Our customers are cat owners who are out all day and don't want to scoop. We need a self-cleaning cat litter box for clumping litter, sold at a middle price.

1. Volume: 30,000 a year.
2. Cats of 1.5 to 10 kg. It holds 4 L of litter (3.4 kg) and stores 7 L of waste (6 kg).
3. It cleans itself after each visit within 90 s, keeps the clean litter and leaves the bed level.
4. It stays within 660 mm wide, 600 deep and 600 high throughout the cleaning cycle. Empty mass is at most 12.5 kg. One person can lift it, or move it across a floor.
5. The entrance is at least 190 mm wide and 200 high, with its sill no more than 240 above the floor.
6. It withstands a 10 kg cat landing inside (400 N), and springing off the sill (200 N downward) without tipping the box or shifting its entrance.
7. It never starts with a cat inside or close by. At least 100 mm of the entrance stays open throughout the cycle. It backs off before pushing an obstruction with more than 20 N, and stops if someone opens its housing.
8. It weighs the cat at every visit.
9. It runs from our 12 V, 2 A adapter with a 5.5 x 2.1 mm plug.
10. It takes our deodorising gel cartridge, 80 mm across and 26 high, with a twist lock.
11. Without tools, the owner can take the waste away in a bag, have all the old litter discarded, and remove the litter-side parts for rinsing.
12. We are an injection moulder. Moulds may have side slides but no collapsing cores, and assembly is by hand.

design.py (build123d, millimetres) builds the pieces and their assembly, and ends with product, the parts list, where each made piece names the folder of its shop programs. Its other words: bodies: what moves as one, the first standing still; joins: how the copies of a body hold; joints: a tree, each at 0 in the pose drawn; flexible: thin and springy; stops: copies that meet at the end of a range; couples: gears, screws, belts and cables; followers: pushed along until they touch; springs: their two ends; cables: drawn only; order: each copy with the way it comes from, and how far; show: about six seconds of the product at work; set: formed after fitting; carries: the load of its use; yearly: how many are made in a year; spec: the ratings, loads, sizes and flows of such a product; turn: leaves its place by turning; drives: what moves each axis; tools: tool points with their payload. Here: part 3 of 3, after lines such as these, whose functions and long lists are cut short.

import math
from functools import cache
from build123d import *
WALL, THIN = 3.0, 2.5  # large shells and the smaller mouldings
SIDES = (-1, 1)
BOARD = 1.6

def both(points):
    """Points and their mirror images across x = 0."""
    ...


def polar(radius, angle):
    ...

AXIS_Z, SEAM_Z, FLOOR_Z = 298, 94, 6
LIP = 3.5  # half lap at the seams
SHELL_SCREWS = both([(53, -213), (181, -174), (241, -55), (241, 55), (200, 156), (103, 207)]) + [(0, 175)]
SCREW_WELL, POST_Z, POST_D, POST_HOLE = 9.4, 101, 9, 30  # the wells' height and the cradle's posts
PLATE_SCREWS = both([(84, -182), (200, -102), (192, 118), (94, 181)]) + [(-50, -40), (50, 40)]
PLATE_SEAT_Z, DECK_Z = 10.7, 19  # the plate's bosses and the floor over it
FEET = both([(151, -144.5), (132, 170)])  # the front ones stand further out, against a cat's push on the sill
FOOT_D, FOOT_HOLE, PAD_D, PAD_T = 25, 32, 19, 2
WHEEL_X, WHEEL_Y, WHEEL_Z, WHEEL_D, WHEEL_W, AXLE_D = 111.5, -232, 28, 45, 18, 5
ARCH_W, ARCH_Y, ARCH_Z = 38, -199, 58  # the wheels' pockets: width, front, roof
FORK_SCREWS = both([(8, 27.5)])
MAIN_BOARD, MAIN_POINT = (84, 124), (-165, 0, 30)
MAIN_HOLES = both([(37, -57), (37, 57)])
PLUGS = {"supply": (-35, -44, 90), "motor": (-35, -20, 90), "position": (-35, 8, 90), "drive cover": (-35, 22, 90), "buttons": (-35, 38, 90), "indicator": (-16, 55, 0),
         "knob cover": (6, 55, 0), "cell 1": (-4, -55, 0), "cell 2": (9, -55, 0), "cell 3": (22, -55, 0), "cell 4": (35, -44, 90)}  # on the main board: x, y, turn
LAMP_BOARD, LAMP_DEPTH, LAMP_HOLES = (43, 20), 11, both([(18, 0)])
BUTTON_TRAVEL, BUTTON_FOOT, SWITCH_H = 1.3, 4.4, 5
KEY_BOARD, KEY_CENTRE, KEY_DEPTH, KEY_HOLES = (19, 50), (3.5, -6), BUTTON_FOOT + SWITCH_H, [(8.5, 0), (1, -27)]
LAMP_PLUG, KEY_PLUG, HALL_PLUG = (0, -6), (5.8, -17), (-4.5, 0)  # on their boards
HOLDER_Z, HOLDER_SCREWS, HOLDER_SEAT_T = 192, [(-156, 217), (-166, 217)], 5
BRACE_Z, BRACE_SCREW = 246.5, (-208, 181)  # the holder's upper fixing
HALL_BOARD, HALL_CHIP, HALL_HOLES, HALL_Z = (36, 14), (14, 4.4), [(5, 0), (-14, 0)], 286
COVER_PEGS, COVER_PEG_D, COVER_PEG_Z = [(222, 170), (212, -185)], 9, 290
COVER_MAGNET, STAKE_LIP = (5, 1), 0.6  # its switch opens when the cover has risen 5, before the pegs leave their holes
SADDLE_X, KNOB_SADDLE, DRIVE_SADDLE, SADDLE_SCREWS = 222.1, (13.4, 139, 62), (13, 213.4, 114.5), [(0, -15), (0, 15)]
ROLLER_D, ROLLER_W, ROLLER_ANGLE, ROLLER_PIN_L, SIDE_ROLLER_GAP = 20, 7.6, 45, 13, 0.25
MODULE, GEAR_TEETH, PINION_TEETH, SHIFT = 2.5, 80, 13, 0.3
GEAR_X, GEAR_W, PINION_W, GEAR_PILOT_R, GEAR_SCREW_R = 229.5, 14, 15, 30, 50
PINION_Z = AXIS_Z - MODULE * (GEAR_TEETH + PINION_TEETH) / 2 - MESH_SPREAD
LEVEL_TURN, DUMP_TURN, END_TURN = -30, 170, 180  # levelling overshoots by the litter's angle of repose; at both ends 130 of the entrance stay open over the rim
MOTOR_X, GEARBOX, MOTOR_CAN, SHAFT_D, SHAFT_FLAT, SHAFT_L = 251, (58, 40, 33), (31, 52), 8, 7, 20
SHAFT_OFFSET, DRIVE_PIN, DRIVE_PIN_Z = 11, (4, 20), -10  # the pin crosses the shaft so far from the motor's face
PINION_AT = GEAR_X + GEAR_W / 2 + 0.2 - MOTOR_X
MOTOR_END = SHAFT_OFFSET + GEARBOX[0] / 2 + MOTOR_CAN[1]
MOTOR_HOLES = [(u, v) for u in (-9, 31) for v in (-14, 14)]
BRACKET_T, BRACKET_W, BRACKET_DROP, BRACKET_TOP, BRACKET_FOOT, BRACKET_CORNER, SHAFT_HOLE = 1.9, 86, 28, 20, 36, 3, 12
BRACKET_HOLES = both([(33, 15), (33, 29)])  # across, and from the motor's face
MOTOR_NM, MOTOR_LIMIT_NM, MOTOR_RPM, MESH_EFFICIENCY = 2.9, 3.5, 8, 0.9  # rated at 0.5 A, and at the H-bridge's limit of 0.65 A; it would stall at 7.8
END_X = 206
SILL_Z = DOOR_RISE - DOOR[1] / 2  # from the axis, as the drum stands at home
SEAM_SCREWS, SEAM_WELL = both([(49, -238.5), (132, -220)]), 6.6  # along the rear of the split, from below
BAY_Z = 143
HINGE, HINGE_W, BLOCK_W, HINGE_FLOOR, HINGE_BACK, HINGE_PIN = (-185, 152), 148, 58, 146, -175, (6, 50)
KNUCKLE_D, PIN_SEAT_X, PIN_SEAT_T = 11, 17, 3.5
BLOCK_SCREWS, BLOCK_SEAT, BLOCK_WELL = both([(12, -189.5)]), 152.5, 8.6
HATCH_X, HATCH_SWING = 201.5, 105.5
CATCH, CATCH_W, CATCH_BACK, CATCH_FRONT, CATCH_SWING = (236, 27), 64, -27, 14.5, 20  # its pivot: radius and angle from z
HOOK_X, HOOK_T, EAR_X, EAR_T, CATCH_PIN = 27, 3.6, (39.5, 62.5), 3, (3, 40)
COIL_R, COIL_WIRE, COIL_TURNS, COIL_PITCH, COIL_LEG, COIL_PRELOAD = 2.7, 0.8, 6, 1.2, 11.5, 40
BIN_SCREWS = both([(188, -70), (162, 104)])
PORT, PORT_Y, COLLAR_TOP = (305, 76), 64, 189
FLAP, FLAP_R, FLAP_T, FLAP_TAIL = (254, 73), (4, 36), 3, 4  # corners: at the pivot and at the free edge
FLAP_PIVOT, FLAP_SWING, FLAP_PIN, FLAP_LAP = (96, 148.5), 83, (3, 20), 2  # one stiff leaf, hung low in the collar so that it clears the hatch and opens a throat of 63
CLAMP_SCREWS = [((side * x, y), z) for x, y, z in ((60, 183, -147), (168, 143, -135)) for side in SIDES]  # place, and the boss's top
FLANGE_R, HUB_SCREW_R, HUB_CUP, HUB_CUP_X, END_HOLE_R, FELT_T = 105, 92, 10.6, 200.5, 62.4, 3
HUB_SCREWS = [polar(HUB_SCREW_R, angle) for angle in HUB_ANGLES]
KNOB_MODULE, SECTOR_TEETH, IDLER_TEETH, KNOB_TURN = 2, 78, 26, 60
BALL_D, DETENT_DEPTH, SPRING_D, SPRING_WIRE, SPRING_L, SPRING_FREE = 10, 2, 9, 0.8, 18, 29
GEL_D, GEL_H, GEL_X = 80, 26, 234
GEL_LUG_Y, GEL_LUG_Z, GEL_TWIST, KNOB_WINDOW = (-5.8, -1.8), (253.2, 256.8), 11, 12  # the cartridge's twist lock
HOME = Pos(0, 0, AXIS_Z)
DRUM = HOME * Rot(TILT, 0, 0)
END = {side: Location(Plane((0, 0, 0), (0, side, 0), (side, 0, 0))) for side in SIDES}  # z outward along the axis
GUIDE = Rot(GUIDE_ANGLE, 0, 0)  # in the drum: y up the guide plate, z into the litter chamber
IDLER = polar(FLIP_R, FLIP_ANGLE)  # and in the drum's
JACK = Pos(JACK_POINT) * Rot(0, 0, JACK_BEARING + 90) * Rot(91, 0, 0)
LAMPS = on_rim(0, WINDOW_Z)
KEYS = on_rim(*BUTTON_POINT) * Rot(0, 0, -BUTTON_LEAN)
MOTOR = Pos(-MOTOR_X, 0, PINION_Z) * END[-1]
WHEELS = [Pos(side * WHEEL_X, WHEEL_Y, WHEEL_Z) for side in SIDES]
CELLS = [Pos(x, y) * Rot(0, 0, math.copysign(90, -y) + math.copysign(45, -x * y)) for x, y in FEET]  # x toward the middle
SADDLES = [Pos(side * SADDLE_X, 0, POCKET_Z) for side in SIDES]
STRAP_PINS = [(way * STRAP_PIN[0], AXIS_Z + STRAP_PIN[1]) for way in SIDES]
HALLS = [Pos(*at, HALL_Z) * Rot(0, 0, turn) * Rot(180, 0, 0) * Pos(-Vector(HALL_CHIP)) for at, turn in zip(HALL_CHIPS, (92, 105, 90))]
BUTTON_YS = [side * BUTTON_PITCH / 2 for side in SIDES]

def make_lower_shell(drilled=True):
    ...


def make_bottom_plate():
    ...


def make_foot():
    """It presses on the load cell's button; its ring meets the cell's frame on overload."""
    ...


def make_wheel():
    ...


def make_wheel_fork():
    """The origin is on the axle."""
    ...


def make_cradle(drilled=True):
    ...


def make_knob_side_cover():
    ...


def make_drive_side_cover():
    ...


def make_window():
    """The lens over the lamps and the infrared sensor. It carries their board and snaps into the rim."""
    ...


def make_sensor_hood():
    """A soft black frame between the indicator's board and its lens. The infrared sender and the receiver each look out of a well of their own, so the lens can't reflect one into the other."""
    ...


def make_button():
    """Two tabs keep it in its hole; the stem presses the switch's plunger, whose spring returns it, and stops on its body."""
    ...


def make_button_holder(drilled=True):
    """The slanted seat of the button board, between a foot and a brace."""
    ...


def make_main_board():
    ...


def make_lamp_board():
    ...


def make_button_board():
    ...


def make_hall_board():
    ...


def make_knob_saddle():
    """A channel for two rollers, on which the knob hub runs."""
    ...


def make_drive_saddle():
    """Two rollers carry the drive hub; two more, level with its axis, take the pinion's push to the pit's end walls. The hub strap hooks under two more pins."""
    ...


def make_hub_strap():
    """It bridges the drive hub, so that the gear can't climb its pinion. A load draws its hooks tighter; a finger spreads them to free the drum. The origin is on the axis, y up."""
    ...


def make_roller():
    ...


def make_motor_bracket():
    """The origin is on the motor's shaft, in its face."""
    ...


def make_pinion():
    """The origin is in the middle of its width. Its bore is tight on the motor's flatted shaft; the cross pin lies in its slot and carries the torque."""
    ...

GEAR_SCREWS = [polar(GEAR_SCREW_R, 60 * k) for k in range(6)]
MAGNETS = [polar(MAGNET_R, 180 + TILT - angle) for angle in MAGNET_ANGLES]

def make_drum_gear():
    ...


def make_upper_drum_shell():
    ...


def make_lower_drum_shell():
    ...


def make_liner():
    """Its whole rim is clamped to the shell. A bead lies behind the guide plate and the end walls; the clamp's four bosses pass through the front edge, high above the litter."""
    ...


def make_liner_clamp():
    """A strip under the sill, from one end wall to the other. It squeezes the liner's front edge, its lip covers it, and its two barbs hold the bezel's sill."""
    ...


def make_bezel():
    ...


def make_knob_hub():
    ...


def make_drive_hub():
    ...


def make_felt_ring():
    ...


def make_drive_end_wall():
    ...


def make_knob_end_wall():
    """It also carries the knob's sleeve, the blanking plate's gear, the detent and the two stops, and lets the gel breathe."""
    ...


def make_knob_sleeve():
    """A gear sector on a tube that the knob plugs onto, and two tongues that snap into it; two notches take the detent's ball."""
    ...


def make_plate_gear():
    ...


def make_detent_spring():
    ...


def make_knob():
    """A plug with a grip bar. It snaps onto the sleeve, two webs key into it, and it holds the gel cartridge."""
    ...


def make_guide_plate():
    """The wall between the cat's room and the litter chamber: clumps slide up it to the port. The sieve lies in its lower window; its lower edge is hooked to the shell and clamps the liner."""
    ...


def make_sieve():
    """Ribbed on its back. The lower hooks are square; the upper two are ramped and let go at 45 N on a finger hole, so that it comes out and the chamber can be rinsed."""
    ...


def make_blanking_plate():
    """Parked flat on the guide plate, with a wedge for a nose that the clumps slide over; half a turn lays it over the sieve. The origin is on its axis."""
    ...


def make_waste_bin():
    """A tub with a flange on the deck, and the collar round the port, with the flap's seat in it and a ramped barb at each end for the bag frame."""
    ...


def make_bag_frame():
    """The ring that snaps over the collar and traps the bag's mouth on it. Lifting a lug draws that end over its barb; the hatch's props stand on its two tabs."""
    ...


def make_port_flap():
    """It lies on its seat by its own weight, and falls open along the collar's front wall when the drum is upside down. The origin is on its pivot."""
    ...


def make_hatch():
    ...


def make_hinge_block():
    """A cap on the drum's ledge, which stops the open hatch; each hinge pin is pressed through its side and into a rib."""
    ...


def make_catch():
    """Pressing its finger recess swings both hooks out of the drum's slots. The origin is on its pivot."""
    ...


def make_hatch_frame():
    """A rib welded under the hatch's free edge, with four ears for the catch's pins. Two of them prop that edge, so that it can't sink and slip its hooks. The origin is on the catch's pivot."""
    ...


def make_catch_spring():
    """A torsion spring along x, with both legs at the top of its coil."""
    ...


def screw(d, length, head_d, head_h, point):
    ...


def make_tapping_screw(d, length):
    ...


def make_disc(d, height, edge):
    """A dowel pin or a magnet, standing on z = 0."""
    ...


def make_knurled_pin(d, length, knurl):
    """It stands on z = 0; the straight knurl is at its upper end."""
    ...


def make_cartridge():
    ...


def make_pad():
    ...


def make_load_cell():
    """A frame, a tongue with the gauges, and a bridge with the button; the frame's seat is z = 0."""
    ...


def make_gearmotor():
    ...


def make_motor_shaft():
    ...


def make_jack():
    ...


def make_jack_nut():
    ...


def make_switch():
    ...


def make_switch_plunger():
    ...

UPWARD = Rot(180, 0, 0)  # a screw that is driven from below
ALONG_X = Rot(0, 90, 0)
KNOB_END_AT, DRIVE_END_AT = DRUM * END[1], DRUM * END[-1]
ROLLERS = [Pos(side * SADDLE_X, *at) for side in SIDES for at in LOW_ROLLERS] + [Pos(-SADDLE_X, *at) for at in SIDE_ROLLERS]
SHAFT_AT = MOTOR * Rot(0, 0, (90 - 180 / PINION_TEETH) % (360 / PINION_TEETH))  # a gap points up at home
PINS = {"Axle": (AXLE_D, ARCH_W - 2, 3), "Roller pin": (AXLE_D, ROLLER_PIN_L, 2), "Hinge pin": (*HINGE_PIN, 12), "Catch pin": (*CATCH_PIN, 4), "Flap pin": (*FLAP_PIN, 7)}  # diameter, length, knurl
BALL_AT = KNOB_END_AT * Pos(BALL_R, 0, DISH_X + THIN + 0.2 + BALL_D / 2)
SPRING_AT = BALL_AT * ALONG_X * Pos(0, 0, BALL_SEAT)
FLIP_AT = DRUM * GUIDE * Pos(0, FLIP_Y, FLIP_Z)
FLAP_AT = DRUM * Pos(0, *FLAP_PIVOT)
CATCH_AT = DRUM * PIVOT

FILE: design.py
COILS = [CATCH_AT * Pos(side * sum(EAR_X) / 2, 0, 0) for side in SIDES]
MAIN_AT = Pos(MAIN_POINT)
LAMP_BOARD_AT = LAMPS * Pos(0, 0, -LAMP_DEPTH - BOARD)
KEY_BOARD_AT = KEYS * Pos(*KEY_CENTRE, -KEY_DEPTH - BOARD)

if __name__ == "__main__":
    block_screw, long_screw, hub_screw = (make_tapping_screw(3.5, length) for length in (16, 13, 9.5))
    small_screw, board_screw, motor_screw = make_tapping_screw(2.9, 9.5), make_tapping_screw(2.2, 6.5), screw(4, 8, 8, 3.1, 0.45)
    axle, roller_pin, hinge_pin, catch_pin, flap_pin = (make_knurled_pin(*sizes) for sizes in PINS.values())
    cover_magnet, drum_magnet = make_disc(*COVER_MAGNET, 0.15), make_disc(10, 3, 0.15)
    foot, foot_pad, load_cell, fork, wheel = make_foot(), make_pad(), make_load_cell(), make_wheel_fork(), make_wheel()
    roller, hall_board, felt, catch_spring = make_roller(), make_hall_board(), make_felt_ring(), make_catch_spring()
    button, switch, plunger = make_button(), make_switch(), make_switch_plunger()
    assembly = Compound(children=[
        Location() * make_lower_shell(),  # Lower shell-1
        Location() * make_cradle(),  # Cradle-1
        Location() * make_bottom_plate(),  # Bottom plate-1
        Location() * make_knob_side_cover(),  # Knob side cover-1
        Location() * make_drive_side_cover(),  # Drive side cover-1
        *[Pos(*at, COVER_PEG_Z + STAKE_LIP) * cover_magnet for at in both(COVER_PEGS[:1])],  # Cover magnet
        *[Pos(*at, POST_Z - WALL) * UPWARD * long_screw for at in SHELL_SCREWS],  # Shell screw
        *[Pos(*at, PLATE_SEAT_Z - 2) * UPWARD * small_screw for at in PLATE_SCREWS],  # Plate screw
        *[place * Pos(0, 0, DECK_Z) * load_cell for place in CELLS],  # Load cell
        *[Pos(*at) * foot for at in FEET],  # Foot
        *[Pos(*at, PAD_T) * foot_pad for at in FEET],  # Foot pad
        *[place * fork for place in WHEELS],  # Wheel fork
        *[place * ALONG_X * wheel for place in WHEELS],  # Wheel

        *[place * ALONG_X * Pos(0, 0, 1 - ARCH_W / 2) * axle for place in WHEELS],  # Axle
        *[place * Pos(*at, ARCH_Z - WHEEL_Z - THIN) * UPWARD * small_screw for place in WHEELS for at in FORK_SCREWS],  # Fork screw
        JACK * make_jack(),  # Power socket-1
        JACK * Pos(0, 0, -WALL - 4) * make_jack_nut(),  # Socket nut-1
        MAIN_AT * make_main_board(),  # Main board-1
        *[MAIN_AT * Pos(*at, BOARD) * small_screw for at in MAIN_HOLES],  # Main board screw
        *[place * hall_board for place in HALLS],  # Hall board
        *[place * Pos(*at, BOARD) * board_screw for place in HALLS for at in HALL_HOLES],  # Hall screw
        LAMPS * make_window(),  # Indicator window-1
        LAMPS * make_sensor_hood(),  # Sensor hood-1
        LAMP_BOARD_AT * make_lamp_board(),  # Indicator board-1
        *[LAMP_BOARD_AT * Pos(*at) * UPWARD * board_screw for at in LAMP_HOLES],  # Indicator screw
        *[KEYS * Pos(0, y) * button for y in BUTTON_YS],  # Button
        *[KEYS * Pos(0, y, -KEY_DEPTH) * switch for y in BUTTON_YS],  # Tact switch
        *[KEYS * Pos(0, y, -KEY_DEPTH) * plunger for y in BUTTON_YS],  # Switch plunger
        KEY_BOARD_AT * make_button_board(),  # Button board-1
        *[KEYS * Pos(*at, -KEY_DEPTH) * board_screw for at in KEY_HOLES],  # Button board screw
        Location() * make_button_holder(),  # Button holder-1
        *[Pos(*at, z) * UPWARD * small_screw for at, z in zip([*HOLDER_SCREWS, BRACE_SCREW], (HOLDER_Z, HOLDER_Z, BRACE_Z))],  # Holder screw
        MOTOR * make_gearmotor(),  # Gearmotor-1
        SHAFT_AT * make_motor_shaft(),  # Motor shaft-1
        MOTOR * make_motor_bracket(),  # Motor bracket-1
        *[MOTOR * Pos(*at, -BRACKET_T) * UPWARD * motor_screw for at in MOTOR_HOLES],  # Motor screw
        *[Pos(-MOTOR_X + x, y, PINION_Z - BRACKET_DROP) * UPWARD * long_screw for y, x in BRACKET_HOLES],  # Bracket screw
        SHAFT_AT * Pos(0, DRIVE_PIN[1] / 2, DRIVE_PIN_Z) * Rot(90, 0, 0) * make_disc(*DRIVE_PIN, 0.3),  # Drive pin-1
        SHAFT_AT * Pos(0, 0, PINION_AT) * make_pinion(),  # Pinion-1
        SADDLES[0] * make_drive_saddle(),  # Drive saddle-1
        SADDLES[1] * make_knob_saddle(),  # Knob saddle-1
        *[place * Pos(*at, THIN) * small_screw for place in SADDLES for at in SADDLE_SCREWS],  # Saddle screw
        *[place * ALONG_X * roller for place in ROLLERS],  # Roller
        *[place * ALONG_X * Pos(0, 0, -ROLLER_PIN_L / 2) * roller_pin for place in ROLLERS],  # Roller pin
        *[Pos(-SADDLE_X, *at) * ALONG_X * Pos(0, 0, -ROLLER_PIN_L / 2) * roller_pin for at in STRAP_PINS],  # Strap pin
        Pos(-SADDLE_X, 0, AXIS_Z) * END[1] * make_hub_strap(),  # Hub strap-1
        DRUM * make_lower_drum_shell(),  # Lower drum shell-1
        DRUM * make_upper_drum_shell(),  # Upper drum shell-1
        *[DRUM * Pos(*at, LIP - THIN) * UPWARD * small_screw for at in SEAM_SCREWS],  # Seam screw
        DRUM * make_liner(),  # Liner-1
        DRUM * make_liner_clamp(),  # Liner clamp-1
        *[DRUM * Pos(*at, z + THIN) * small_screw for at, z in CLAMP_SCREWS],  # Clamp screw
        HOME * make_bezel(),  # Entrance bezel-1
        KNOB_END_AT * make_knob_end_wall(),  # Knob end wall-1
        DRIVE_END_AT * make_drive_end_wall(),  # Drive end wall-1
        KNOB_END_AT * make_knob_hub(),  # Knob hub-1
        DRIVE_END_AT * make_drive_hub(),  # Drive hub-1
        *[DRUM * END[side] * Pos(*at, HUB_CUP_X + 2) * hub_screw for side in SIDES for at in HUB_SCREWS],  # Hub screw
        *[DRUM * END[side] * Pos(0, 0, END_X + THIN) * felt for side in SIDES],  # Felt ring
        DRIVE_END_AT * Pos(0, 0, GEAR_X) * make_drum_gear(),  # Drum gear-1
        *[DRIVE_END_AT * Pos(*at, GEAR_X + WALL) * long_screw for at in GEAR_SCREWS],  # Gear screw
        *[DRIVE_END_AT * Pos(*at, GEAR_X + GEAR_W - 3) * drum_magnet for at in MAGNETS],  # Position magnet
        DRUM * GUIDE * make_guide_plate(),  # Guide plate-1
        DRUM * GUIDE * make_sieve(),  # Sieve-1
        FLIP_AT * make_blanking_plate(),  # Blanking plate-1
        KNOB_END_AT * Pos(*IDLER) * make_plate_gear(),  # Plate gear-1
        KNOB_END_AT * make_knob_sleeve(),  # Knob sleeve-1
        BALL_AT * Sphere(BALL_D / 2),  # Detent ball-1
        SPRING_AT * make_detent_spring(),  # Detent spring-1
        KNOB_END_AT * make_knob(),  # Knob-1
        KNOB_END_AT * Pos(0, 0, GEL_X) * make_cartridge(),  # Gel cartridge-1
        DRUM * make_waste_bin(),  # Waste bin-1
        *[DRUM * Pos(*at, BAY_Z + THIN) * small_screw for at in BIN_SCREWS],  # Bin screw
        FLAP_AT * make_port_flap(),  # Port flap-1
        *[FLAP_AT * END[side] * Pos(0, 0, FLAP[0] / 2 - 7) * flap_pin for side in SIDES],  # Flap pin
        DRUM * Pos(0, PORT_Y) * make_bag_frame(),  # Bag frame-1
        DRUM * make_hinge_block(),  # Hinge block-1
        *[DRUM * Pos(*at, BLOCK_SEAT) * block_screw for at in BLOCK_SCREWS],  # Block screw
        *[DRUM * Pos(0, *HINGE) * END[side] * Pos(0, 0, PIN_SEAT_X + HINGE_PIN[1]) * UPWARD * hinge_pin for side in SIDES],  # Hinge pin
        DRUM * make_hatch(),  # Hatch-1
        CATCH_AT * make_hatch_frame(),  # Hatch frame-1
        CATCH_AT * make_catch(),  # Catch-1
        *[CATCH_AT * END[side] * Pos(0, 0, 24.5) * catch_pin for side in SIDES],  # Catch pin
        *[place * catch_spring for place in COILS],  # Catch spring
    ])


def at(place, *point):
    return [round(v, 3) for v in (place * Pos(*point or (0, 0, 0))).position]


def way(place, *direction):
    return [round(v, 5) for v in (place * Pos(*direction)).position - place.position]


def lead(d, colours, plug, *points):
    """The cores of a cable in the base, side by side, from its far end to its plug on the main board."""
    x, y, turn = PLUGS[plug]
    path = [Vector(*point) for point in (*points, at(MAIN_AT, x, y, 22), at(MAIN_AT, x, y, 8))]
    headings = [(path[min(k + 1, len(path) - 1)] - path[max(k - 1, 0)]).normalized() for k in range(len(path))]
    across = [Vector(*polar(1, turn))]
    for heading in headings[-2::-1]:
        across.insert(0, (across[0] - heading * across[0].dot(heading)).normalized())
    return [{"d": d, "finish": f"{colour} rubber",
             "through": [["base", [round(v, 2) for v in point + side * (k - (len(colours) - 1) / 2) * d], [round(v, 3) for v in heading]] for point, heading, side in zip(path, headings, across)]}
            for k, colour in enumerate(colours)]


def from_cell(k):
    return [(*FEET[k], z) for z in (DECK_Z, 36)]


def from_hall(k):
    return [at(HALLS[k], *HALL_PLUG, z) for z in (5.5, 40)]


def copies(name, count):
    return [f"{name}-{k + 1}" for k in range(count)]


def put(names, direction=None, travel=30):
    return {"put": [names] if isinstance(names, str) else names, **({"from": direction, "travel": travel} if direction else {})}


def moulded(name, material, finish):
    return {name: {"folder": name.lower().replace(" ", "_"), "material": material, "finish": finish}}


def hinge(name, on, place, **more):
    return {"name": name, "type": "hinge", "on": on, "moves": name, "at": at(place), "axis": RIGHT, **more}


UP, DOWN, RIGHT, LEFT = [0, 0, 1], [0, 0, -1], [1, 0, 0], [-1, 0, 0]
DRUM_UP, DRUM_DOWN = way(DRUM, 0, 0, 1), way(DRUM, 0, 0, -1)
WHITE, GREY, BLACK = "#e9e9eb plastic", "#b4b4b6 plastic", "black plastic"
RATIO = GEAR_TEETH / PINION_TEETH
GEARMOTOR = f"DC worm gear motor 5840, 12 V 6 W, {MOTOR_RPM} rpm, {MOTOR_NM} N m, self-locking, cross-drilled shaft"
TACT = f"long-travel tact switch 6 x 6 x {SWITCH_H}, surface mount, {BUTTON_TRAVEL} mm, 1.6 N, 12 V 50 mA"
POWER, SENSOR, GAUGE = ["red", "black"], ["red", "yellow", "black"], ["black", "red", "white"]
ROLLER_NAMES = [f"roller {k + 1}" for k in range(len(ROLLERS))]
SADDLE_ROLLERS = {"Drive saddle": (1, 2, 5, 6), "Knob saddle": (3, 4)}
BUTTON_NAMES, SWITCH_NAMES = ["empty button", "clean button"], ["empty switch", "clean switch"]

product = {
    "name": "Self-cleaning cat litter box",
    "yearly": 30000,
    "pieces": {
        **{k: v for name in ("Lower shell", "Cradle", "Bottom plate", "Lower drum shell", "Upper drum shell", "Entrance bezel",
                             "Knob end wall", "Drive end wall", "Guide plate", "Blanking plate", "Waste bin", "Hatch frame", "Liner clamp")
           for k, v in moulded(name, "PP", WHITE).items()},
        **{name: {**moulded(name, "PP", WHITE)[name], "set": True} for name in ("Knob side cover", "Drive side cover")},
        **moulded("Hatch", "PP", "frosted clear"),
        **moulded("Bag frame", "PP", "#f57a22 plastic"),
        **moulded("Port flap", "PP", GREY),
        **moulded("Sieve", "PP", GREY),
        **moulded("Liner", "TPE", "grey rubber"),
        **moulded("Sensor hood", "TPE", "black rubber"),
        **moulded("Wheel", "PP", BLACK),
        **moulded("Wheel fork", "PA6", BLACK),
        **moulded("Foot", "ABS", BLACK),
        **moulded("Knob", "ABS", WHITE),
        **moulded("Button", "ABS", WHITE),
        **moulded("Button holder", "ABS", WHITE),
        **moulded("Indicator window", "PC", "smoked clear"),
        **moulded("Drive saddle", "PA6", WHITE),
        **moulded("Knob saddle", "PA6", WHITE),
        **moulded("Hub strap", "PA6", WHITE),
        **moulded("Drum gear", "PA6-GF30", WHITE),
        **moulded("Plate gear", "PA6", WHITE),
        **{k: v for name in ("Knob hub", "Drive hub", "Pinion", "Roller", "Knob sleeve", "Hinge block", "Catch") for k, v in moulded(name, "acetal (POM)", WHITE).items()},
        "Motor bracket": {"folder": "motor_bracket", "material": "galvanised steel DX51D", "finish": "zinc steel"},
        "Felt ring": {"folder": "felt_ring", "material": "felt", "finish": "grey felt"},
        "Detent spring": {"folder": "detent_spring", "material": "stainless steel 304", "finish": "stainless steel"},
        "Catch spring": {"folder": "catch_spring", "material": "stainless spring steel 301", "finish": "stainless steel", "flexible": True},
        **{name: {"folder": name.lower().replace(" ", "_"), "material": "FR4", "finish": "green"} for name in ("Main board", "Indicator board", "Button board", "Hall board")},
        "Gearmotor": {"bought": GEARMOTOR, "material": "steel", "finish": "zinc steel", "grams": 350,
                      "threads": [{"male": False, "d": 4, "pitch": 0.7, "from": [*hole, 0], "to": [*hole, 8]} for hole in MOTOR_HOLES]},
        "Motor shaft": {"bought": GEARMOTOR, "material": "steel", "finish": "steel", "grams": 20},
        "Load cell": {"bought": "half-bridge load cell 34 x 34, 50 kg, 1000 ohm", "material": "steel", "finish": "zinc steel", "grams": 20},
        "Tact switch": {"bought": TACT, "material": "PA6", "finish": BLACK, "grams": 0.2},
        "Switch plunger": {"bought": TACT, "material": "PA6", "finish": BLACK, "grams": 0.05},
        "Gel cartridge": {"bought": "deodorising gel cartridge 80 x 26, twist lock", "material": "PP", "finish": "#8fc7e8 plastic", "grams": 110},
        "Power socket": {"bought": "JACK 5.5x2.1"},
        "Socket nut": {"bought": "ISO4035 M8x1"},
        "Foot pad": {"bought": f"FOOT {PAD_D}x{PAD_T}", "finish": "grey rubber"},
        "Cover magnet": {"bought": "MAGNET {}x{}".format(*COVER_MAGNET)},
        "Position magnet": {"bought": "MAGNET 10x3"},
        "Detent ball": {"bought": f"BALL {BALL_D}", "finish": "stainless steel"},
        **{name: {"bought": f"knurled pin {d} x {length}, straight knurl {knurl} long at one end", "material": "stainless steel 304", "finish": "stainless steel"}
           for name, (d, length, knurl) in {**PINS, "Strap pin": PINS["Roller pin"]}.items()},
        "Drive pin": {"bought": "ISO2338 {}x{}".format(*DRIVE_PIN)},
        "Motor screw": {"bought": "ISO7045 M4x8"},  # with a thread-locking patch
        **{f"{name} screw": {"bought": f"TAPPING {size}", "finish": "stainless steel"} for size, names in
           {"3.5x16": ["Block"], "3.5x13": ["Shell", "Gear", "Bracket"], "3.5x9.5": ["Hub"], "2.9x9.5": ["Plate", "Fork", "Main board", "Holder", "Saddle", "Bin", "Seam", "Clamp"],
            "2.2x6.5": ["Hall", "Indicator", "Button board"]}.items() for name in names},
    },
    "bodies": {
        "base": ["Lower shell-1", "Cradle-1"],
        "drum": ["Lower drum shell-1", "Upper drum shell-1", "Liner-1", "Entrance bezel-1", "Knob end wall-1", "Drive end wall-1", "Knob hub-1", "Drive hub-1", "Drum gear-1",
                 "Guide plate-1", "Sieve-1", "Waste bin-1", "Bag frame-1", "Hinge block-1", "Detent spring-1", *copies("Hub screw", 12), *copies("Felt ring", 2),
                 *copies("Gear screw", 6), *copies("Position magnet", 3), *copies("Bin screw", 4), *copies("Flap pin", 2), *copies("Block screw", 2), *copies("Hinge pin", 2),
                 "Liner clamp-1", *copies("Clamp screw", 4), *copies("Seam screw", 4)],
        "pinion": ["Pinion-1", "Motor shaft-1", "Drive pin-1"],
        "knob": ["Knob-1", "Knob sleeve-1", "Gel cartridge-1"],
        "blanking plate": ["Blanking plate-1", "Plate gear-1"],
        "detent": ["Detent ball-1"],
        "flap": ["Port flap-1"],
        "hatch": ["Hatch-1", "Hatch frame-1", *copies("Catch pin", 2), *copies("Catch spring", 2)],
        "catch": ["Catch-1"],
        **{f"wheel {k}": [f"Wheel-{k}"] for k in (1, 2)},
        **{name: [f"Roller-{k}"] for k, name in enumerate(ROLLER_NAMES, 1)},
        **{name: [f"Button-{k}"] for k, name in enumerate(BUTTON_NAMES, 1)},
        **{name: [f"Switch plunger-{k}"] for k, name in enumerate(SWITCH_NAMES, 1)},
    },
    "joins": [
        ["Drive side cover-1", "Cradle-1", "rests"], ["Knob side cover-1", "Cradle-1", "rests"],
        ["Drive side cover-1", "Cover magnet-1", "stake"], ["Knob side cover-1", "Cover magnet-2", "stake"],
        ["Indicator window-1", "Cradle-1", "snap"], ["Sensor hood-1", "Indicator window-1", "press"],
        *[[f"Foot pad-{k}", f"Foot-{k}", "glue"] for k in range(1, 5)],
        *[[f"Axle-{k}", f"Wheel fork-{k}", "press"] for k in (1, 2)],
        *[[f"Roller pin-{k}", f"{saddle}-1", "press"] for saddle, numbers in SADDLE_ROLLERS.items() for k in numbers],
        *[join for pin in copies("Strap pin", 2) for join in ([pin, "Drive saddle-1", "press"], ["Hub strap-1", pin, "snap"])],
        *[[f"Tact switch-{k}", "Button board-1", "solder"] for k in (1, 2)],
        ["Pinion-1", "Motor shaft-1", "press"],
        ["Liner-1", "Lower drum shell-1", "press"],
        ["Entrance bezel-1", "Lower drum shell-1", "snap"], ["Entrance bezel-1", "Liner clamp-1", "snap"], ["Sieve-1", "Guide plate-1", "snap"],
        ["Drive end wall-1", "Guide plate-1", "snap"], ["Knob end wall-1", "Guide plate-1", "snap"],
        ["Felt ring-1", "Drive hub-1", "press"], ["Felt ring-2", "Knob hub-1", "press"],
        *[[magnet, "Drum gear-1", "glue"] for magnet in copies("Position magnet", 3)],
        ["Plate gear-1", "Blanking plate-1", "press"], ["Knob-1", "Knob sleeve-1", "snap"],
        ["Gel cartridge-1", "Knob-1", "press"],  # a twist lock, which its taper seat keeps from turning back
        ["Bag frame-1", "Waste bin-1", "snap"], ["Hatch frame-1", "Hatch-1", "weld"],
        *[[f"{pin}-{k}", seat, "press"] for pin, seat in (("Flap pin", "Waste bin-1"), ("Hinge pin", "Hinge block-1"), ("Catch pin", "Hatch frame-1")) for k in (1, 2)],
    ],
    "joints": [
        hinge("drum", "base", HOME, range=[LEVEL_TURN, END_TURN]),  # the controller's range; with the covers and the strap off the drum also lifts out
        hinge("pinion", "base", MOTOR * Pos(0, 0, -10)),
        hinge("knob", "drum", HOME * Pos(END_X, 0, 0), range=[0, KNOB_TURN], holds_by=["Detent ball-1", "Knob sleeve-1"]),  # the knob also pulls off its sleeve
        hinge("blanking plate", "drum", FLIP_AT),
        {"name": "detent", "type": "slide", "on": "drum", "moves": "detent", "at": at(BALL_AT), "axis": way(DRUM, 0, 1, 0), "range": [0, DETENT_DEPTH + 0.2]},
        hinge("flap", "drum", FLAP_AT, range=[-FLAP_SWING, 0], holds_by="load"),
        hinge("hatch", "drum", DRUM * Pos(0, *HINGE), range=[0, HATCH_SWING], after={"catch": -CATCH_SWING}, holds_by=["Catch-1", "Upper drum shell-1"]),
        hinge("catch", "hatch", CATCH_AT, range=[-CATCH_SWING, 0]),
        *[hinge(f"wheel {k}", "base", place) for k, place in enumerate(WHEELS, 1)],
        *[hinge(name, "base", place) for name, place in zip(ROLLER_NAMES, ROLLERS)],
        *[{"name": name, "type": "slide", "on": "base", "moves": name, "at": at(KEYS, 0, y, 0), "axis": way(KEYS, 0, 0, -1), "range": [0, BUTTON_TRAVEL]}
          for name, y in zip(BUTTON_NAMES + SWITCH_NAMES, 2 * BUTTON_YS)],
    ],
    "stops": [
        *[{"joint": "knob", "at": angle, "between": ["Knob sleeve-1", "Knob end wall-1"]} for angle in (0, KNOB_TURN)],
        *[{"joint": "flap", "at": angle, "between": ["Port flap-1", "Waste bin-1"]} for angle in (-FLAP_SWING, 0)],
        {"joint": "hatch", "at": HATCH_SWING, "between": ["Hatch-1", "Hinge block-1"]},
        {"joint": "catch", "at": 0, "between": ["Catch-1", "Hatch-1"]},
        {"joint": "catch", "at": -CATCH_SWING, "between": ["Catch-1", "Hatch frame-1"]},
        *[{"joint": name, "at": 0, "between": [f"Button-{k}", "Cradle-1"]} for k, name in enumerate(BUTTON_NAMES, 1)],
        *[{"joint": name, "at": BUTTON_TRAVEL, "between": [f"{piece}-{k}", f"Tact switch-{k}"]}
          for piece, names in (("Button", BUTTON_NAMES), ("Switch plunger", SWITCH_NAMES)) for k, name in enumerate(names, 1)],
    ],
    "couples": [
        {"follows": "pinion", "drive": "drum", "ratio": -RATIO, "between": ["Pinion-1", "Drum gear-1"]},
        {"follows": "blanking plate", "drive": "knob", "ratio": -SECTOR_TEETH / IDLER_TEETH, "between": ["Plate gear-1", "Knob sleeve-1"]},
        *[{"follows": name, "drive": "drum", "between": [f"Roller-{k}", "Drive hub-1" if k < 3 else "Knob hub-1"], "friction": True} for k, name in enumerate(ROLLER_NAMES[:4], 1)],
    ],
    "followers": [
        {"joint": "detent", "between": ["Detent ball-1", "Knob sleeve-1"], "toward": -1},
        *[{"joint": name, "between": [f"Switch plunger-{k}", f"Button-{k}"], "toward": -1} for k, name in enumerate(SWITCH_NAMES, 1)],
    ],
    "springs": [
        {"copy": "Detent spring-1", "from": ["detent", at(SPRING_AT)], "to": ["drum", at(SPRING_AT, 0, 0, SPRING_L)]},
        *[{"copy": f"Catch spring-{k}", "from": ["hatch", at(place, -COIL_TURNS * COIL_PITCH / 2, -COIL_LEG, COIL_R)],
           "to": ["catch", at(place, COIL_TURNS * COIL_PITCH / 2, COIL_LEG, COIL_R)]} for k, place in enumerate(COILS, 1)],
    ],
    "drives": [{"joint": "drum", "by": ["Gearmotor-1", "Motor shaft-1"], "rated": round(MOTOR_NM * RATIO * MESH_EFFICIENCY, 1),
                "peak": round(MOTOR_LIMIT_NM * RATIO * MESH_EFFICIENCY, 1), "speed": round(MOTOR_RPM * 6 / RATIO, 1), "brake": True}],  # no brake of its own: the worm locks itself
    "tools": [{"on": "Liner-1", "at": [0, 0, 90], "payload_kg": 3.4}, {"on": "Waste bin-1", "at": at(DRUM, 0, -60, 170), "payload_kg": 6}],
    "carries": [{"on": ["Liner-1"], "newtons": 132}],  # a cat of 10 kg on the litter
    # Rails: 12 V 2 A from the wall adapter, through the socket and a resettable fuse; 3.3 V 2 A from the main board's step-down converter.
    # Drum motor: H-bridge on 12 V, limited to 0.65 A. Lifting either side cover or pressing either button pulls that limit to nothing, without the controller.
    # The controller stops and backs off when the shunt shows 3 N m (12 N at the entrance) more than the last cycle took at that angle.
    # Load cells: four half bridges joined as one bridge, on the 24-bit converter. Hall boards (drum position, two covers), buttons,
    # lamps and infrared sensor: on 3.3 V and the controller's pins. No cable enters the drum.
    # Each lead from the cradle lies in a loop, and is plugged in while the cradle stands 140 over the lower shell.
    "cables": [
        *lead(1.8, POWER, "supply", at(JACK, 0, 0, -13), at(JACK, 0, 0, -30), (-210, -75, 68)),
        *lead(1.8, POWER, "motor", at(MOTOR, MOTOR_END, 0, 16), at(MOTOR, MOTOR_END + 14, -3, 15), (-240, -128, 150), (-200, -144, 100), (-156, -156, 76), (-130, -134, 74), (-150, -104, 78),
             (-186, -66, 84), (-200, -32, 70)),
        *lead(1, SENSOR, "position", *from_hall(2), (-256, 82, 170), (-214, 110, 110), (-170, 138, 86), (-142, 122, 82), (-160, 86, 80), (-192, 50, 86), (-204, 20, 72)),
        *lead(1, SENSOR, "drive cover", *from_hall(0), (-228, 136, 170), (-222, 132, 110), (-186, 134, 60), (-156, 170, 56), (-126, 146, 58), (-160, 104, 58), (-210, 70, 62), (-212, 36, 66)),
        *lead(1, SENSOR, "knob cover", *from_hall(1), (226, 128, 170), (215, 118, 85), (150, 100, 46), (0, 100, 42), (-110, 92, 54), (-150, 68, 60)),
        *lead(0.8, ["red", "white", "white", "black"], "buttons", at(KEYS, KEY_CENTRE[0] + KEY_PLUG[0] + 2, KEY_CENTRE[1] + KEY_PLUG[1], 1.5 - KEY_DEPTH), at(KEYS, 16, -25, -KEY_DEPTH), (-197, 210, 185),
             (-184, 202, 126), (-140, 210, 92), (-112, 180, 84), (-136, 146, 74), (-180, 104, 70), (-195, 56, 66)),
        *lead(1, ["red", *["white"] * 5, "black"], "indicator", at(LAMP_BOARD_AT, *LAMP_PLUG, -6), at(LAMP_BOARD_AT, *LAMP_PLUG, -17), (20, 222, 116), (54, 228, 84), (62, 206, 64),
             (20, 196, 60), (-50, 188, 62), (-165, 85, 66)),
        *lead(1, GAUGE, "cell 1", *from_cell(0), (-164, -80, 60)),
        *lead(1, GAUGE, "cell 2", *from_cell(1), (100, -124, 46), (0, -120, 42), (-110, -104, 52), (-146, -72, 60)),
        *lead(1, GAUGE, "cell 3", *from_cell(3), (139, 138, 40), (154, 70, 42), (140, -60, 42), (90, -96, 42), (0, -98, 42), (-105, -86, 52), (-132, -66, 58)),
        *lead(1, GAUGE, "cell 4", *from_cell(2), (-124, 96, 46), (-117, 0, 44), (-121, -32, 54)),
    ],
    "order": [
        put("Lower shell-1"),
        *[{"group": f"castor {k}", "steps": [put(f"Wheel fork-{k}"), put(f"Wheel-{k}", DOWN, 50), put(f"Axle-{k}", RIGHT, 40)]} for k in (1, 2)],
        *[put(f"@castor {k}", DOWN, 70) for k in (1, 2)],
        put(copies("Fork screw", 4), DOWN, 70),
        put("Power socket-1", way(JACK, 0, 0, 1), 40),
        put("Socket nut-1", way(JACK, 0, 0, -1), 15),
        put("Main board-1", UP, 130),
        put(copies("Main board screw", 4), UP, 130),
        put(copies("Load cell", 4), DOWN),
        put(copies("Foot", 4), DOWN),
        put("Bottom plate-1", DOWN),
        put(copies("Plate screw", len(PLATE_SCREWS)), DOWN),
        put(copies("Foot pad", 4), DOWN, 10),
        {"group": "drive", "steps": [put("Motor bracket-1"), put(["Gearmotor-1", "Motor shaft-1"], LEFT), put(copies("Motor screw", 4), RIGHT, 50),
                                     put("Drive pin-1", way(SHAFT_AT, 0, 1, 0), 20), put("Pinion-1", RIGHT, 40)]},
        {"group": "indicator", "steps": [put("Indicator window-1"), put("Sensor hood-1", way(LAMPS, 0, 0, -1), 15), put("Indicator board-1", way(LAMPS, 0, 0, -1), 10),
                                         put(copies("Indicator screw", 2), way(LAMPS, 0, 0, -1), 10)]},
        {"group": "keypad", "steps": [put("Button board-1"), *[put([f"Tact switch-{k}", f"Switch plunger-{k}"], way(KEYS, 0, 0, 1), 10) for k in (1, 2)],
                                      put("Button holder-1", way(KEYS, 0, 0, -1), 40), put(copies("Button board screw", 2), way(KEYS, 0, 0, 1), 20)]},
        *[{"group": saddle, "steps": [put(f"{saddle}-1"), *[put(f"Roller-{k}", UP, 80) for k in numbers], put([f"Roller pin-{k}" for k in numbers] + pins, RIGHT, 15)]}
          for (saddle, numbers), pins in zip(SADDLE_ROLLERS.items(), (copies("Strap pin", 2), []))],
        {"group": "cradle", "steps": [
            put("Cradle-1"), put(copies("Hall board", 3), DOWN, 260), put(copies("Hall screw", 6), DOWN, 260), put("@indicator", way(LAMPS, 0, 0, 1), 40),
            *[{"put": [f"Button-{k}"], "path": [way(KEYS, 0, 0, -3.9), [0, 0, -220]]} for k in (2, 1)],
            put("@keypad", DOWN, 230), put(copies("Holder screw", 3), DOWN, 170), put("@drive", DOWN, 170), put(copies("Bracket screw", 4), DOWN, 130),
            put("@Drive saddle", UP, 120), put("@Knob saddle", UP, 120), put(copies("Saddle screw", 4), UP, 120)]},
        put("@cradle", UP, 120),
        put(copies("Shell screw", len(SHELL_SCREWS)), DOWN, 120),
        {"group": "sifter", "steps": [
            put("Guide plate-1"), put("Sieve-1", way(DRUM * GUIDE, 0, 0, -1)), put("Drive end wall-1", LEFT),
            {"put": ["Blanking plate-1"], "turn": {"at": at(FLIP_AT), "axis": RIGHT, "angle": -90}, "path": [[9, 0, 0], way(DRUM * GUIDE, 0, 0, -60)]},  # on edge, clear of the vanes
            put("Knob end wall-1", RIGHT), put("Plate gear-1", RIGHT, 20), put("Knob sleeve-1", RIGHT), put("Detent ball-1", RIGHT, 20), put("Detent spring-1", RIGHT, 20)]},
        {"group": "bin", "steps": [put("Waste bin-1"), put("Port flap-1", DRUM_UP, 40), put("Flap pin-1", LEFT, 90), put("Flap pin-2", RIGHT, 90)]},
        {"group": "hatch", "steps": [
            put("Hatch frame-1"), put("Catch-1", way(CATCH_AT, 0, 0, 1)), *[put(f"Catch spring-{k}", way(CATCH_AT, 0, 0, -1)) for k in (1, 2)],
            put("Catch pin-1", LEFT, 130), put("Catch pin-2", RIGHT, 130), put("Hatch-1", way(CATCH_AT, 0, 0, 1), 120),
            put("Hinge block-1", DRUM_DOWN, 30), put("Hinge pin-1", LEFT, 100), put("Hinge pin-2", RIGHT, 100)]},
        {"group": "drum", "steps": [
            put("Lower drum shell-1"), put("Liner-1", DRUM_UP, 260), put("Liner clamp-1", DRUM_UP, 190), put(copies("Clamp screw", 4), DRUM_UP, 170),
            put("@sifter", DRUM_UP, 260), put("Upper drum shell-1", DRUM_UP, 160), put(copies("Seam screw", 4), DRUM_DOWN, 100),
            put("Drive hub-1", LEFT), put("Knob hub-1", RIGHT, 60), put(copies("Hub screw", 12)[:6], LEFT), put(copies("Hub screw", 12)[6:], RIGHT, 100),
            put("Felt ring-1", LEFT), put("Felt ring-2", RIGHT, 100), put("Drum gear-1", LEFT), put(copies("Gear screw", 6), LEFT), put(copies("Position magnet", 3), LEFT, 10),
            put("Entrance bezel-1", [0, 1, 0], 80), put("@bin", DRUM_UP, 160), put(copies("Bin screw", 4), DRUM_UP, 100), put("Bag frame-1", DRUM_UP, 70),
            {"put": ["@hatch"], "turn": {"at": at(DRUM, 0, 110, 213), "axis": RIGHT, "angle": -14}, "path": [way(DRUM, 0, -7, 3), way(DRUM, 0, -10, 100)]},  # hooks first
            put(copies("Block screw", 2), DRUM_UP)]},
        put("@drum", UP, 270),
        put("Hub strap-1", UP, 100),
        *[{"group": name, "steps": [put(f"{name}-1"), put(f"Cover magnet-{k}", DOWN, 10)]} for k, name in enumerate(("Drive side cover", "Knob side cover"), 1)],
        put("@Drive side cover", UP, 270),
        put("@Knob side cover", UP, 270),
        {"group": "knob", "steps": [put("Knob-1"), {"put": ["Gel cartridge-1"], "turn": {"at": at(HOME), "axis": RIGHT, "angle": GEL_TWIST}, "path": [[-30, 0, 0]]}]},
        put("@knob", RIGHT, 70),
    ],
    "show": [
        {"move": {"drum": 90}, "seconds": 1},
        {"move": {"drum": DUMP_TURN, "flap": -FLAP_SWING}, "seconds": 1},
        {"move": {"drum": 75, "flap": 0}, "seconds": 1},
        {"move": {"drum": LEVEL_TURN}, "seconds": 1},
        {"move": {"drum": 0}, "seconds": 0.5},
        {"move": {"knob": KNOB_TURN, "catch": -CATCH_SWING}, "seconds": 0.6},
        {"move": {"hatch": HATCH_SWING}, "seconds": 0.9},
        {"move": {"hatch": 0, "knob": 0}, "seconds": 0.8},
        {"move": {"catch": 0}, "seconds": 0.2},
    ],
    "spec": {
        "size": [599, 533, 545], "grams": 11000, "volts": 12, "watts": 24,
        "loads": [
            {"on": "Liner-1", "newtons": 400, "way": DOWN},  # a cat of 10 kg landing
            {"joint": "drum", "newton_metres": 15},  # lifting a full bin with the litter
            {"on": "Entrance bezel-1", "newtons": 200, "way": DOWN, "at": at(HOME, 0, 226, SILL_Z)},  # that cat springing off the sill
            {"joint": "knob", "newton_metres": 3}, {"joint": "hatch", "newtons": 30},  # a hand, against the stops
            {"on": "Button board-1", "newtons": 50, "way": way(KEYS, 0, 0, -1)},
        ],
    },
}
